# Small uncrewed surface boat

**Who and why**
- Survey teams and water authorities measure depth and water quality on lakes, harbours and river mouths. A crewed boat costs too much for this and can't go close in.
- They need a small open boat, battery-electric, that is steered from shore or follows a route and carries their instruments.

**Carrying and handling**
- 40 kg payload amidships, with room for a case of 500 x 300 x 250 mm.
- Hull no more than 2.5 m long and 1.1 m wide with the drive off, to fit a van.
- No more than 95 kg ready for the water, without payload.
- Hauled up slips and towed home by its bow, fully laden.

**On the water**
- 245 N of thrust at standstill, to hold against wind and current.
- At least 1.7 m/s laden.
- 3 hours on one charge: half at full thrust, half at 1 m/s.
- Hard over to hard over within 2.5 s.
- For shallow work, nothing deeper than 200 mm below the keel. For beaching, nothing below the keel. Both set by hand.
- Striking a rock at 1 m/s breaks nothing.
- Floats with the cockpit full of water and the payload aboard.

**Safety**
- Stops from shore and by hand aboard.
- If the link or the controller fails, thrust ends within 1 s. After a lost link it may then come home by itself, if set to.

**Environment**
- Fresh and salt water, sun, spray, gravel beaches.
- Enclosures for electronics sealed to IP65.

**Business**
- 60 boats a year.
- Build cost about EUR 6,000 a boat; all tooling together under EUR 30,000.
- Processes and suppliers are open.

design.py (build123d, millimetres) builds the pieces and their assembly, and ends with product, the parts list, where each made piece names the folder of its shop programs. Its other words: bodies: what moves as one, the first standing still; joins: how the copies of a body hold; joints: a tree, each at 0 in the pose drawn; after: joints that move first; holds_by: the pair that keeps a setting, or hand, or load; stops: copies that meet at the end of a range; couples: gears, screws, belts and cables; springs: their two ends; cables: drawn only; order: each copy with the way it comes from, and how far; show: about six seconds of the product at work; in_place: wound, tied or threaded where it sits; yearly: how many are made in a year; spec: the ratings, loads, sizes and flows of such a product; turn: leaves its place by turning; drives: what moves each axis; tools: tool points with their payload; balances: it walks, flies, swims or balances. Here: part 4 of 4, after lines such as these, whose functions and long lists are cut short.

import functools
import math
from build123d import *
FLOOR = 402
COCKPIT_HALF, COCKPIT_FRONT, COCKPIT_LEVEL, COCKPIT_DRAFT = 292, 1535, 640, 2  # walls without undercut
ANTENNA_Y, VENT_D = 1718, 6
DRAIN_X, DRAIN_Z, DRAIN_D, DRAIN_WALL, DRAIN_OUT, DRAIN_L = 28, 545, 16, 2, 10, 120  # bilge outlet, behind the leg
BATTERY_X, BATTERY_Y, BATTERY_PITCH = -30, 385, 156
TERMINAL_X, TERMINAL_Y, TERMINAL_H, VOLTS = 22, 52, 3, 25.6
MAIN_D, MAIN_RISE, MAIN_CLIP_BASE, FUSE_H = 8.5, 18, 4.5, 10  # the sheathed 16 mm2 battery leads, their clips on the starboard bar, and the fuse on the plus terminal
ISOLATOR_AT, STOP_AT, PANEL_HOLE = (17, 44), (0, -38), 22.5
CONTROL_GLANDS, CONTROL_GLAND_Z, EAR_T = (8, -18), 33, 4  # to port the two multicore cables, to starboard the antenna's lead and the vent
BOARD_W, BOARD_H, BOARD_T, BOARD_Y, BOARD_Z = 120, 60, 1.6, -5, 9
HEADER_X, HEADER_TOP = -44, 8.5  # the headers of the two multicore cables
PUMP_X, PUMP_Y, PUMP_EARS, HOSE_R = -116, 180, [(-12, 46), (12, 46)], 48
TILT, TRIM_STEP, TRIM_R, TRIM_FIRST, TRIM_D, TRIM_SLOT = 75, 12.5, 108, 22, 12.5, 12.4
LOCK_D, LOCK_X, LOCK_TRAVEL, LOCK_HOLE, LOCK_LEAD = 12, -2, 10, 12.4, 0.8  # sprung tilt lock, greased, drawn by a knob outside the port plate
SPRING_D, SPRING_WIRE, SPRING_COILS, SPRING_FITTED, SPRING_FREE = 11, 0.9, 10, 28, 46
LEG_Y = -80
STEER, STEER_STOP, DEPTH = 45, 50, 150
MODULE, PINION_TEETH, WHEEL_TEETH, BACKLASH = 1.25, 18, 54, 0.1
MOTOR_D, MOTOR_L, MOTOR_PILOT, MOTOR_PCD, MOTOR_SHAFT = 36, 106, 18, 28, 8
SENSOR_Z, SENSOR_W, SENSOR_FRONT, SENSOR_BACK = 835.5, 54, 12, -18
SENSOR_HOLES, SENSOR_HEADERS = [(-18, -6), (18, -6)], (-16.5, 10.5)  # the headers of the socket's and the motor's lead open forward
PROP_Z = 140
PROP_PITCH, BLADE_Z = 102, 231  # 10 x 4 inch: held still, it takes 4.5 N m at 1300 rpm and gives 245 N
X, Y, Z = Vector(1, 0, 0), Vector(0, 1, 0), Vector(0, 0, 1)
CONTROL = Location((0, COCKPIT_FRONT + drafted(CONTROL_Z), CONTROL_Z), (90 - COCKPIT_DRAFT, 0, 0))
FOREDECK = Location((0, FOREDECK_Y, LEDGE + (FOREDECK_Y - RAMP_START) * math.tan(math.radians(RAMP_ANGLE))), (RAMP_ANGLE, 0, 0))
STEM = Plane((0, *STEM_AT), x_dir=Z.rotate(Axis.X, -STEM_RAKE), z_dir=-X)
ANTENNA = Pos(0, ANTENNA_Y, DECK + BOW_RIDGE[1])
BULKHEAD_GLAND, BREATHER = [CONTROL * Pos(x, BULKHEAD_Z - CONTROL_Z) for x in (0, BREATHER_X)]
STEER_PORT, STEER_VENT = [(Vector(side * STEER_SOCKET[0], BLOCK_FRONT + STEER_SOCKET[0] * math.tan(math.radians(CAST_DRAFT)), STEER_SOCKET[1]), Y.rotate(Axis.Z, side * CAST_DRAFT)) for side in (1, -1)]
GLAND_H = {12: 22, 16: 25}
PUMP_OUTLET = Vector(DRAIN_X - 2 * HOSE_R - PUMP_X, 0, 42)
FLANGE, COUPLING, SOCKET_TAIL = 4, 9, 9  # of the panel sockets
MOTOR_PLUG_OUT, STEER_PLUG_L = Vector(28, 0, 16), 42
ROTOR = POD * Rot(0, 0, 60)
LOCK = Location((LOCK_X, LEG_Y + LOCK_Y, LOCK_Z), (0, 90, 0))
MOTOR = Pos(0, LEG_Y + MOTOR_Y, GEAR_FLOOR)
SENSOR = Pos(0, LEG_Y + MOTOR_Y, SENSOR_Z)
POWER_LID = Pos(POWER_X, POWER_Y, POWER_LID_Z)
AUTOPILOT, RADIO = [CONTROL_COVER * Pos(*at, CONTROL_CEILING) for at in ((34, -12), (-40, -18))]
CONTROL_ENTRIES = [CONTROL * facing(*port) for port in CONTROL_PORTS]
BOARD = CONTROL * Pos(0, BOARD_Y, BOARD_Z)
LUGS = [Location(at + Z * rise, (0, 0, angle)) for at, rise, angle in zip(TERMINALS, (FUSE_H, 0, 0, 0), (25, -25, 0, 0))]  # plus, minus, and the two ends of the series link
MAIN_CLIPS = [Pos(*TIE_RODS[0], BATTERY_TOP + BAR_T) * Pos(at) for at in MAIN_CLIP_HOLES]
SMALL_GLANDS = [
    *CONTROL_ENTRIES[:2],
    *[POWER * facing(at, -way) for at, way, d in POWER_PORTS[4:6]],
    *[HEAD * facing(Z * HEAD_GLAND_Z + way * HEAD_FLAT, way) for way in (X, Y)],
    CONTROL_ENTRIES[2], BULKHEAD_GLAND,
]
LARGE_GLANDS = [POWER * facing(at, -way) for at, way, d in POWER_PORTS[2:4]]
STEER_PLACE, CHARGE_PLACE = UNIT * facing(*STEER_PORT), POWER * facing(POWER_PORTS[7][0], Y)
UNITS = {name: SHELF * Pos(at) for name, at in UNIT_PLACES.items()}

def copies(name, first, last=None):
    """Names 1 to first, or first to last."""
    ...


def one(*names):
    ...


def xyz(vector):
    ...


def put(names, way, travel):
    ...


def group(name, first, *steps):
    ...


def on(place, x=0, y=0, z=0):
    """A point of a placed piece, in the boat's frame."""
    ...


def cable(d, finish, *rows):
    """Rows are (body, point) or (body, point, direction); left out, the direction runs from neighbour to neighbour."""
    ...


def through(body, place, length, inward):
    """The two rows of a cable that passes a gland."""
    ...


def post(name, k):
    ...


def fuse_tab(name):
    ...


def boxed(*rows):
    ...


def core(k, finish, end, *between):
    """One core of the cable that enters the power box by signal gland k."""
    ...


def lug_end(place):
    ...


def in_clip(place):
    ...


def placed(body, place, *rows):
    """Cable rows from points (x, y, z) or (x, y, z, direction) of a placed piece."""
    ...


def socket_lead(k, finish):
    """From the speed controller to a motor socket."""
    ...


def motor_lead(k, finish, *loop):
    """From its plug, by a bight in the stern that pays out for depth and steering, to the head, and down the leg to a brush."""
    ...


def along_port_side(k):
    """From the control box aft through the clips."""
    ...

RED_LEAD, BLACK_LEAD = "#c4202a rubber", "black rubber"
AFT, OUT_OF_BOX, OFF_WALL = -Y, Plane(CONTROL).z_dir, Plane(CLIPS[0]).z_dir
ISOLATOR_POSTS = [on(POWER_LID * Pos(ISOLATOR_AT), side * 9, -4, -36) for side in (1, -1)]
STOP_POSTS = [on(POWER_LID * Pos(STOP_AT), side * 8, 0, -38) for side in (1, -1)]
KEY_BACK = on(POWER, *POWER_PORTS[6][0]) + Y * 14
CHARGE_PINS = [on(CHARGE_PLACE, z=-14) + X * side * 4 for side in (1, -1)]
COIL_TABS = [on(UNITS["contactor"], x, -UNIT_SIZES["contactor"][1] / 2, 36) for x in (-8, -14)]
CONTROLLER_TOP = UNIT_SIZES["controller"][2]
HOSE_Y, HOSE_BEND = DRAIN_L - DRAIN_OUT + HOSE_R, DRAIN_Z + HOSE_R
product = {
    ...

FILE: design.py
    "stops": [
        {"joint": "tilt", "at": 0, "between": ["Steering housing-1", "Cross pin-2"]}, {"joint": "tilt", "at": TILT, "between": ["Steering housing-1", "Cross pin-3"]},
        {"joint": "depth", "at": 0, "between": ["Depth buffer-1", "Depth collar-1"]}, {"joint": "depth", "at": DEPTH, "between": ["Leg-1", "Guide key-1"]},
        {"joint": "tilt lock", "at": 0, "between": ["Lock knob-1", "Steering housing-1"]}, {"joint": "tilt lock", "at": LOCK_TRAVEL, "between": ["Lock bolt-1", "Steering housing-1"]},
    ],
    "springs": [{"copy": "Lock spring-1", "from": ["housing", xyz(on(LOCK, z=-SPRING_FITTED))], "to": ["lock", xyz(LOCK.position)]}],
    "couples": [{"follows": "pinion", "drive": "steering", "ratio": -WHEEL_TEETH / PINION_TEETH, "between": ["Pinion-1", "Steering wheel-1"]}],
    "drives": [
        {"joint": "steering", "by": ["Gearmotor-1", "Gearmotor shaft-1"], "rated": 12, "peak": 15, "speed": 54, "brake": True},
        {"joint": "propeller", "by": ["Field magnet-1", "Armature-1"], "rated": 4.5, "peak": 7, "speed": 1650 * 6},
    ],
    "tools": [{"on": "Hull-1", "at": [0, 1000, FLOOR], "payload_kg": 40}],
    # Rails. 25.6 V from two 12.8 V batteries in series, 100 A: 100 A fuse on the plus terminal, red lead, fuse block's bus, 60 A fuse, isolator, contactor, speed controller; black lead back.
    #   Both battery leads are sheathed, and clipped clear of the clamp bar.
    #   Live with the key out, from the bus: bilge pump, 1.2 A, by a 3 A fuse, its own float switch and a two-core lead; charge socket, 20 A, by a 25 A fuse.
    #   Propeller motor, 32 A (limited to 50 A): speed controller, two keyed plugs, red and black 6 mm2 leads through head and leg to the brushes.
    #   Logic rail behind the isolator and drive rail behind the contactor, 5 A fuses: seven-core cable to J1 of the control board, with returns, coil, throttle and motor current.
    #   5 V, 1 A from the board's converter: its microcontroller, autopilot, radio, satellite receiver and angle sensor.
    #   Pack voltage and motor current go straight to the autopilot, which counts the charge, tells the shore and turns for home when it is low.
    #   Steering motor, 1 A (limited to 1.1 A, which spares the acetal wheel), and its brake, 0.2 A: bridge and switch on the control board, eight-core cable and M12 plug, sensor board, motor lead.
    #   Angle sensor: on the sensor board; an RS-485 driver sends its pulses over a screened twisted pair of the same cable to a terminated receiver, which gives the microcontroller 5 V levels.
    #   Radio: coaxial lead to the antenna on the bow.
    #   In series with the contactor's coil lie the stop paddle, the lanyard key, a switch that opens 0.1 s after the microcontroller stops pulsing its watchdog,
    #   and a switch that the radio's link line or the autopilot's mission line holds shut, and that the radio's latching stop line opens whatever they say.
    #   When the link is lost the throttle goes to neutral within 1 s; an autopilot that is armed for it keeps the contactor in, and after a set wait steers for home.
    #   The contactor cuts both drives. The board reads the drive rail: after any stop it pulses the watchdog again only at neutral throttle, and it reports a contactor that sticks.
    # The leads to the lids of both boxes lie in loops, so that a lid can be lifted and stood on its edge. The steering unit's two inner leads are plugged in before its lid goes on.
    # The last cable is the bilge hose, whose crest lies 130 mm above the waterline at full thrust. Its two hose clips, and the crimped ends and inner plugs of the leads, are left undrawn
    "cables": [
        cable(MAIN_D, RED_LEAD, lug_end(LUGS[0]), ("hull", (22, 414, 672)), ("hull", (56, 362, 670)), *in_clip(MAIN_CLIPS[1]), *through("hull", LARGE_GLANDS[1], GLAND_H[16], True), *boxed((-14, 45, 92), (12, 46, 58)), ("hull", post("fuses", 1), -Z)),
        cable(MAIN_D, BLACK_LEAD, lug_end(LUGS[1]), ("hull", (40, 318, 655)), *in_clip(MAIN_CLIPS[0]), *through("hull", LARGE_GLANDS[0], GLAND_H[16], True), *boxed((-10, 7, 90)), ("hull", post("controller", 1), -Z)),
        cable(7, BLACK_LEAD, lug_end(LUGS[2]), ("hull", (52, BATTERY_Y, 654), -Y), ("hull", lug_end(LUGS[3])[1], -lug_end(LUGS[3])[2])),
        cable(7, RED_LEAD, ("hull", post("fuses", 0), Z), *boxed((33, -9, 48, (0.3, -1, 0)), (36, -27, 48, -Y), (36, -49, 70, Z), (36, -27, 92, Y)), ("hull", ISOLATOR_POSTS[0], Y)),
        cable(7, RED_LEAD, ("hull", ISOLATOR_POSTS[1], -Y), *boxed((22, -27, 92, -Y), (22, -49, 70, -Z), (22, -27, 48, Y), (8, 14, 55)), ("hull", post("contactor", 1) + Vector(3, -3, -2), (-1, 1, -0.3))),
        cable(7, RED_LEAD, ("hull", post("contactor", 0) - Vector(0, 4, 2), (0.3, -1, 0)), *boxed((-9, -15, 41)), ("hull", post("controller", 0) + Vector(-2, 3, -2), (0.5, -1, -0.1))),
        socket_lead(0, RED_LEAD), socket_lead(1, BLACK_LEAD),
        cable(2, RED_LEAD, ("hull", post("contactor", 1) + Vector(3, 3, -3), (1, 0.3, 0)), *boxed((6, 44, 42)), ("hull", fuse_tab("logic in"), -Z)),
        cable(2, RED_LEAD, ("hull", post("contactor", 0) + Vector(4, 0, -3), X), *boxed((5, 25, 41)), ("hull", fuse_tab("drive in"), -Z)),
        cable(4, RED_LEAD, ("hull", CHARGE_PINS[0], -Y), *boxed((28, 42, 58)), ("hull", fuse_tab("charge"), -Z)),
        cable(4, BLACK_LEAD, ("hull", CHARGE_PINS[1], -Y), *boxed((6, 30, 72), (-2, 6, 62)), ("hull", post("controller", 1) + Vector(-3, 3, -2), (0.3, -0.4, -1))),
        core(0, RED_LEAD, fuse_tab("logic out"), (-8, -52, 58), (12, -30, 62), (32, 8, 60)), core(0, RED_LEAD, fuse_tab("drive out"), (-8, -48, 52), (12, -22, 42), (13, 10, 38)),
        *[core(k, BLACK_LEAD, post("controller", 1) + Vector(3 * k - 1, -3, 0), (-8 + 8 * k, -38, 42 + 12 * k)) for k in (0, 1)],
        *[core(0, "white rubber", on(UNITS["controller"], -14, y, CONTROLLER_TOP)) for y in (-22, -18)],
        cable(2, RED_LEAD, ("hull", fuse_tab("logic out"), (1, 0, 1)), *boxed((42, 24, 46), (42, 44, 62), (40, 48, 80), (28, 30, 82), (34, 8, 76), (38, -20, 70), (26, -34, 66), (12, -36, 70)), ("hull", STOP_POSTS[0], Z)),
        cable(2, RED_LEAD, ("hull", STOP_POSTS[1], -Z), *boxed((-11, -30, 66), (-12, -6, 62), (-28, 0, 62), (-39, -16, 66), (-38, -44, 72), (-22, -58, 74), (2, -58, 72), (12, -54, 64)), ("hull", KEY_BACK - X * 3, (1, -1, 0))),
        cable(2, RED_LEAD, ("hull", KEY_BACK - Z * 3, Y), *boxed((20, -40, 38), (14, -4, 36), (-16, -4, 34)), ("hull", COIL_TABS[0], Y)),
        motor_lead(0, RED_LEAD, ("hull", (152, 230, 535)), ("hull", (132, 210, 470)), ("hull", (96, 204, 442), -X), ("hull", (62, 200, 482)), ("hull", (60, 192, 590)), ("hull", (50, 178, 708)), ("hull", (-20, 115, 775)), ("leg", (-65, 55, 858)), ("leg", (-76, 8, 954))),
        motor_lead(1, BLACK_LEAD, ("hull", (162, 272, 530)), ("hull", (162, 250, 462)), ("hull", (158, 208, 440), (-0.2, -1, 0)), ("hull", (138, 172, 472)), ("hull", (116, 162, 550)), ("hull", (100, 145, 635)),
                   ("hull", (84, 100, 770)), ("leg", (72, 40, 860)), ("leg", (68, 6, 954))),
        cable(6, BLACK_LEAD, *along_port_side(1), ("hull", (-235, 180, 550)), ("hull", (-90, 116, 520)), ("hull", (110, 116, 520)), *through("hull", SMALL_GLANDS[2], GLAND_H[12], True)),
        cable(1.6, "blue rubber", through("hull", SMALL_GLANDS[2], GLAND_H[12], True)[1], *boxed((-33, -35, 46)), ("hull", COIL_TABS[1], Y)),
        cable(6, "light grey rubber", *along_port_side(0), ("hull", (-235, 185, 570)), ("hull", (-110, 128, 570)), ("hull", (-15, 125, 600)), ("hull", (8, 150, 730)), ("hull", (-12, 125, 835)), ("housing", (-20, 55, 848)),
              ("housing", on(STEER_PLACE, z=FLANGE + STEER_PLUG_L), -STEER_PORT[1])),
        cable(4, "light grey rubber", ("housing", on(STEER_PLACE, z=-SOCKET_TAIL), -Y), *placed("housing", SENSOR, (-32, 46, -3, -Y), (SENSOR_HEADERS[0], SENSOR_FRONT, 4, -Y))),
        cable(3, BLACK_LEAD, *placed("housing", MOTOR, (0, -22.5, 34 - MOTOR_L, Z), (0, -22.5, 2, Z)),
              *placed("housing", SENSOR, (22, -25, -16), (30, -19, 1), (33, -4, 5, Y), (34.5, 15, 4, Y), (22.5, 27, 4, -X), (SENSOR_HEADERS[1], 15, 4, -Y), (SENSOR_HEADERS[1], SENSOR_FRONT, 4, -Y))),
        cable(5, BLACK_LEAD, ("hull", (PUMP_X, PUMP_Y, FLOOR + 92), Z), ("hull", (-80, 145, 518)), ("hull", (60, 132, 508)), ("hull", (150, 134, 512)), ("hull", (215, 150, 552)), *through("hull", SMALL_GLANDS[3], GLAND_H[12], True)),
        core(1, RED_LEAD, fuse_tab("pump"), (14, -50, 46), (36, -20, 36), (41, 14, 36)),
        *[cable(4, finish, through("hull", SMALL_GLANDS[k], GLAND_H[12], True)[1], ("hull", on(BOARD, HEADER_X, CONTROL_GLANDS[k] - BOARD_Y, HEADER_TOP), -OUT_OF_BOX)) for k, finish in enumerate(("light grey rubber", BLACK_LEAD))],
        cable(2, BLACK_LEAD, *placed("hull", AUTOPILOT, (-22, -6, -10, -X)), *placed("hull", CONTROL, (2, -27, 41, -Y), (14, -36, 37, X), (40, -20, 35, Y), (40, 10, 34, Y), (38, 20, 24, -Z), (38, 20, 17, -Z))),
        cable(2, BLACK_LEAD, *placed("hull", RADIO, (23, -2, -6, X)), *placed("hull", CONTROL, (-7, -28, 45, -Y), (-16, -36, 39, -X), (-29, -20, 35, Y), (-30, 10, 34, Y), (-30, 20, 24, -Z), (-30, 20, 17, -Z))),
        cable(2, BLACK_LEAD, *placed("hull", CONTROL, (17, 35, 34, X), (48, 35, 42, X), (58, 26, 50, -Y), (46, 19, 53, -X)), *placed("hull", AUTOPILOT, (0, 19.5, -4, -Y))),
        cable(2, BLACK_LEAD, *placed("hull", RADIO, (23, 8, -5, X)), *placed("hull", AUTOPILOT, (-22, 4, -5, X))),
        cable(4, BLACK_LEAD, ("hull", on(ANTENNA, z=-9), -Z), *placed("hull", BULKHEAD_GLAND, (0, 12, COCKPIT_FRONT - ANTENNA_Y, -Y), (0, 0, COCKPIT_FRONT - ANTENNA_Y + 12, Z)), *through("hull", BULKHEAD_GLAND, GLAND_H[12], False),
              *placed("hull", CONTROL, (16, 76, 50), (70, 52, 80), (108, 20, 76), (120, 8, 50, -Z)), *through("hull", CONTROL_ENTRIES[2], GLAND_H[12], True),
              *placed("hull", CONTROL, (44, 15, 43), (-28, 16, 50, -X)), *placed("hull", RADIO, (-10, 12, -5, -Y))),
        cable(16, BLACK_LEAD, ("hull", Vector(PUMP_X, PUMP_Y, FLOOR) + PUMP_OUTLET, Z), ("hull", (DRAIN_X - 2 * HOSE_R, PUMP_Y, HOSE_BEND), Z), ("hull", (DRAIN_X - HOSE_R, (PUMP_Y + HOSE_Y) / 2, HOSE_BEND + HOSE_R)),
              ("hull", (DRAIN_X, HOSE_Y, HOSE_BEND), -Z), ("hull", (DRAIN_X, DRAIN_L - DRAIN_OUT, DRAIN_Z), -Y)),
    ],
    "order": [
        {"put": ["Hull-1"]}, put(copies("Transom sleeve", 6), AFT, 80), {"put": ["Foam core-1"], "in_place": "poured"}, put("Drain pipe-1", AFT, 125),
        put(copies("Port plug", 2), Z, 320), put("Port plug-3", Plane(FOREDECK).z_dir, 40), put("Bow eye-1", STEM.y_dir, 30), put("Antenna-1", Z, 15), put(["Breather-1", "Small gland-8"], OUT_OF_BOX, 15), put("Foredeck-1", Z, 60),
        group("tray", "Battery tray-1", put(copies("Tee nut", 2), -Z, 15)), put("@tray", Z, 320), put(copies("Cargo batten", 2), Z, 320),
        *[step for k in range(1, 7) for step in (group(f"tube {k}", f"Compression tube-{k}", put(f"Tube O-ring-{k}", AFT, 20)), put(f"@tube {k}", AFT, 80))],
        put("Outer pad-1", AFT, 15), put(copies("Pad screw", 4), AFT, 105), put("Inner pad-1", Y, 40), *[{"put": copies(name, 4), "path": [[0, 40, 0], [0, 0, 260]]} for name in ("M8 washer", "Pad nut")],
        group("control lid", one("Control lid", "Control gasket"), put(one("Autopilot", "Radio"), -OUT_OF_BOX, 15)),
        group("control box", "Control box-1", put(copies("Small gland", 2), -X, 12), put(copies("Gland nut", 2), X, 8), put(["Small gland-7", "Breather-2"], X, 12), put(copies("Gland nut", 3, 4), -X, 8),
              put("Control board-1", OUT_OF_BOX, 45), put(copies("Board screw", 4), OUT_OF_BOX, 45), put("Satellite receiver-1", OUT_OF_BOX, 45),
              put("@control lid", OUT_OF_BOX, 20), put(copies("Control lid screw", 4), OUT_OF_BOX, 20)),
        *[{"put": names, "path": [xyz(OUT_OF_BOX * 260), [0, 0, 250]]} for names in (["@control box"], copies("Tapping screw", 7, 10))],
        put(copies("Cable clip", 3), OFF_WALL, 20), put(copies("Clip screw", 3), OFF_WALL, 30), put("Bilge pump-1", Z, 310), put(copies("Tapping screw", 2), Z, 110),
        put(copies("Tie rod", 2), Z, 310), put(copies("Battery", 2), Z, 310), put(copies("Battery clamp", 2), Z, 90), put(copies("Star knob", 2), Z, 90), put(copies("Lead clip", 2), Z, 90), put(copies("Lead clip screw", 2), Z, 90),
        group("power lid", "Power lid-1", put("Isolator-1", -Z, 15), put("Isolator bezel-1", Z, 15), {**put("Isolator key-1", Z, 15), "turn": {"at": xyz(on(POWER_LID, *ISOLATOR_AT)), "axis": [0, 0, 1], "angle": 90}}, put("Stop paddle-1", Z, 15), put("Stop contacts-1", -Z, 15)),
        group("power wall", "Power wall-1", put([*copies("Motor socket", 2), *copies("Large gland", 2)], -X, 12), put([*copies("Small gland", 3, 4), "Key switch-1"], AFT, 18), put("Charge socket-1", Y, 18)),
        group("power box", "Power shelf-1", put([*one("Speed controller", "Contactor", "Fuse block"), *copies("Power post", 4)], Z, 10), put(copies("Box washer", 10), -Z, 5), put(copies("Box screw", 10), -Z, 15),
              put("Power gasket-1", Z, 135), put("@power wall", Z, 135), put("Power gasket-2", Z, 5), put("@power lid", Z, 45), put(copies("Box washer", 11, 14), Z, 5), put(copies("Box screw", 11, 14), Z, 15)),
        put("@power box", Z, 300), put(copies("Tapping screw", 3, 6), Z, 300),
        group("rotor", "Propeller shaft-1", put("Armature-1", Y, 195), put(one("Front bearing outer", "Front bearing inner"), Y, 10),
              put("Bearing cap-1", AFT, 120), put(one("Rear bearing outer", "Rear bearing inner"), AFT, 110), put("Shaft circlip-1", AFT, 105)),
        group("barrel", "Pod barrel-1", put("Field magnet-1", AFT, 100)),
        group("tail", "Pod tail-1", put("Shaft seal-1", AFT, 20), put("Shaft seal-2", AFT, 10), put("Pod O-ring-2", Y, 10)),
        group("brush gear", "Brush plate-1", put(copies("Brush", 2), AFT, 12), put(copies("Brush screw", 4), AFT, 20)),
        group("pod", "Pod nose-1", put("Wave washer-1", AFT, 80), put("Clock pin-1", AFT, 15), put("Pod O-ring-1", AFT, 10), put("@brush gear", AFT, 10), put(copies("Brush plate screw", 2), AFT, 25),
              put("@rotor", AFT, 95), put("@barrel", AFT, 250), put("@tail", AFT, 130), put(copies("Sealing washer", 4), AFT, 15), put(copies("Bearing cap screw", 2), AFT, 55), put(copies("Pod screw", 2), AFT, 195),
              put("Leg-1", Z, 65), put("Leg screw-1", Y, 12), put("Pod anode-1", Y, 15), put("Anode screw-1", Y, 25)),
        group("clutch", "Clutch hub-1", put("Clutch ring-1", Z, 20), put("Pinion-1", Z, 25)),
        group("steering motor", "Gearmotor-1", put("Gearmotor shaft-1", Z, 15), put("Motor plate-1", Z, 30), put(copies("Motor screw", 4), Z, 25), put("@clutch", Z, 25), put("Pinion screw-1", -X, 10), put("Angle magnet-1", Z, 5)),
        group("bridge", "Pinion bridge-1", put(one("Pinion bearing outer", "Pinion bearing inner"), -Z, 45)),
        group("sleeve", "Steering sleeve-1", put("Key-1", Y, 6), put("Steering wheel-1", -Z, 180)),
        group("steering lid", "Steering lid-1", put("Sleeve seal-2", Z, 10)),
        group("rack", "Trim rack-1", put("Slip stud-1", -X, 35), put("Friction washer-1", X, 25), *[put(name, X, 35) for name in ("Rack plate-1", "Friction washer-2", "Pressure washer-1", "Disc springs-1", "M8 washer-7", "Slip screw-1")]),
        group("head", "Head-1", *[put(f"Small gland-{k + 1}", Plane(SMALL_GLANDS[k]).z_dir, 12) for k in (4, 5)]),
        group("cap", "Head cap-1", put("Cap O-ring-1", -Z, 12)),
        group("outboard", "Steering housing-1", put(copies("Stop pin", 2), Z, 70), put("Pivot bush-1", -X, 20), put("Pivot bush-2", X, 20),
              put(["Sleeve bearing outer-1", "Sleeve bearing inner-1"], -Z, 30), put("Sleeve seal-1", -Z, 10), put(["Sleeve bearing outer-2", "Sleeve bearing inner-2"], Z, 75),
              put("@steering motor", Z, 170), put("@sleeve", Z, 205), put("@bridge", Z, 65), put(copies("Bridge screw", 4), Z, 70),
              put("Gear cover-1", Z, 95), put("Sensor board-1", Z, 50), put(copies("Sensor screw", 2), Z, 60), put("Steering socket-1", STEER_PORT[1], 12), put("Breather-3", STEER_VENT[1], 12),
              put("Steering gasket-1", Z, 45), put("@steering lid", Z, 70), put(copies("Steering lid screw", 4), Z, 20),
              put("Lock spring-1", X, 80), put("Lock bolt-1", X, 95), put("Cross pin-1", X, 105), put("Bracket plate-1", -X, 20), put("Lock knob-1", -X, 20), put([*copies("Cross pin", 2, 4), "Foot bar-1"], X, 105), put("@rack", X, 35),
              *[put(copies(name, first, first + 4), way, 20) for first, way in ((1, -X), (6, X)) for name in ("Pin washer", "Pin screw")],
              put(copies("Clamp screw", 2), Y, 35), put(copies("Tip O-ring", 2), AFT, 5), put(copies("Swivel pad", 2), AFT, 10), put(copies("Clamp handle", 2), Y, 20), put(copies("Handle washer", 4), Z, 15), put("Handle pin-1", -X, 26), put("Handle pin-2", X, 26),
              put("@pod", -Z, 310), put("Guide key-1", Y, 10), put("Depth collar-1", Z, 95), put("Collar screw-1", X, 20), put("Pinch screw-1", X, 25),
              put("Depth buffer-1", Z, 65), put("@head", Z, 60), put(copies("Head screw", 2), Y, 15), put("@cap", Z, 12)),
        put("@outboard", Z, 330), *[{"put": names, "path": [[0, 135, 0], [0, 0, 430]]} for names in (copies("M8 washer", 5, 6), copies("Foot bolt", 2))],
        put("Steering plug-1", STEER_PORT[1], 12), *[{"put": [plug], "path": [[-10, 0, 0], [0, 0, 100]]} for plug in one("Red plug", "Black plug")],
        put("Terminal fuse-1", Z, 15), put(copies("Ring lug", 4), Z, 15), put("Fuse bush-1", Z, 15), put([*copies("Terminal bolt", 3), "Fuse bolt-1"], Z, 30), put(["Red boot-1", *copies("Black boot", 3)], Z, 25),
        put("Drive pin-1", Plane(ROTOR).y_dir, 60), group("propeller", "Propeller-1", put("Propeller hub-1", Y, 45)), put("@propeller", AFT, 65), put("Propeller washer-1", AFT, 25), put("Propeller nut-1", AFT, 25), put("Anode-1", AFT, 15),
    ],
    "show": [
        {"move": {"propeller": 1080}, "seconds": 1.2, "steady": True},
        {"move": {"steering": STEER, "propeller": 2160}, "seconds": 1.2},
        {"move": {"steering": -STEER, "propeller": 3600}, "seconds": 1.7},
        {"move": {"steering": 0, "propeller": 4320}, "seconds": 0.9},
        {"move": {"depth": 100, "tilt lock": LOCK_TRAVEL}, "seconds": 0.7},
        {"move": {"tilt": 5 * TRIM_STEP}, "seconds": 1.1},
        {"move": {"tilt lock": 0}, "seconds": 0.3},
    ],
    "spec": {
        "size": [2405, 980, 1025], "grams": 80000,
        "volts": VOLTS, "watts": 800, "ip": 65, "run_hours": 3,
        "loads": [*[{"on": "Propeller-1", "newtons": 245, "way": [0, ahead, 0], "at": [0, LEG_Y - BLADE_Z, PROP_Z]} for ahead in (1, -1)], {"joint": "steering", "newton_metres": 10}, {"joint": "propeller", "newton_metres": 4.5}],
    },
}
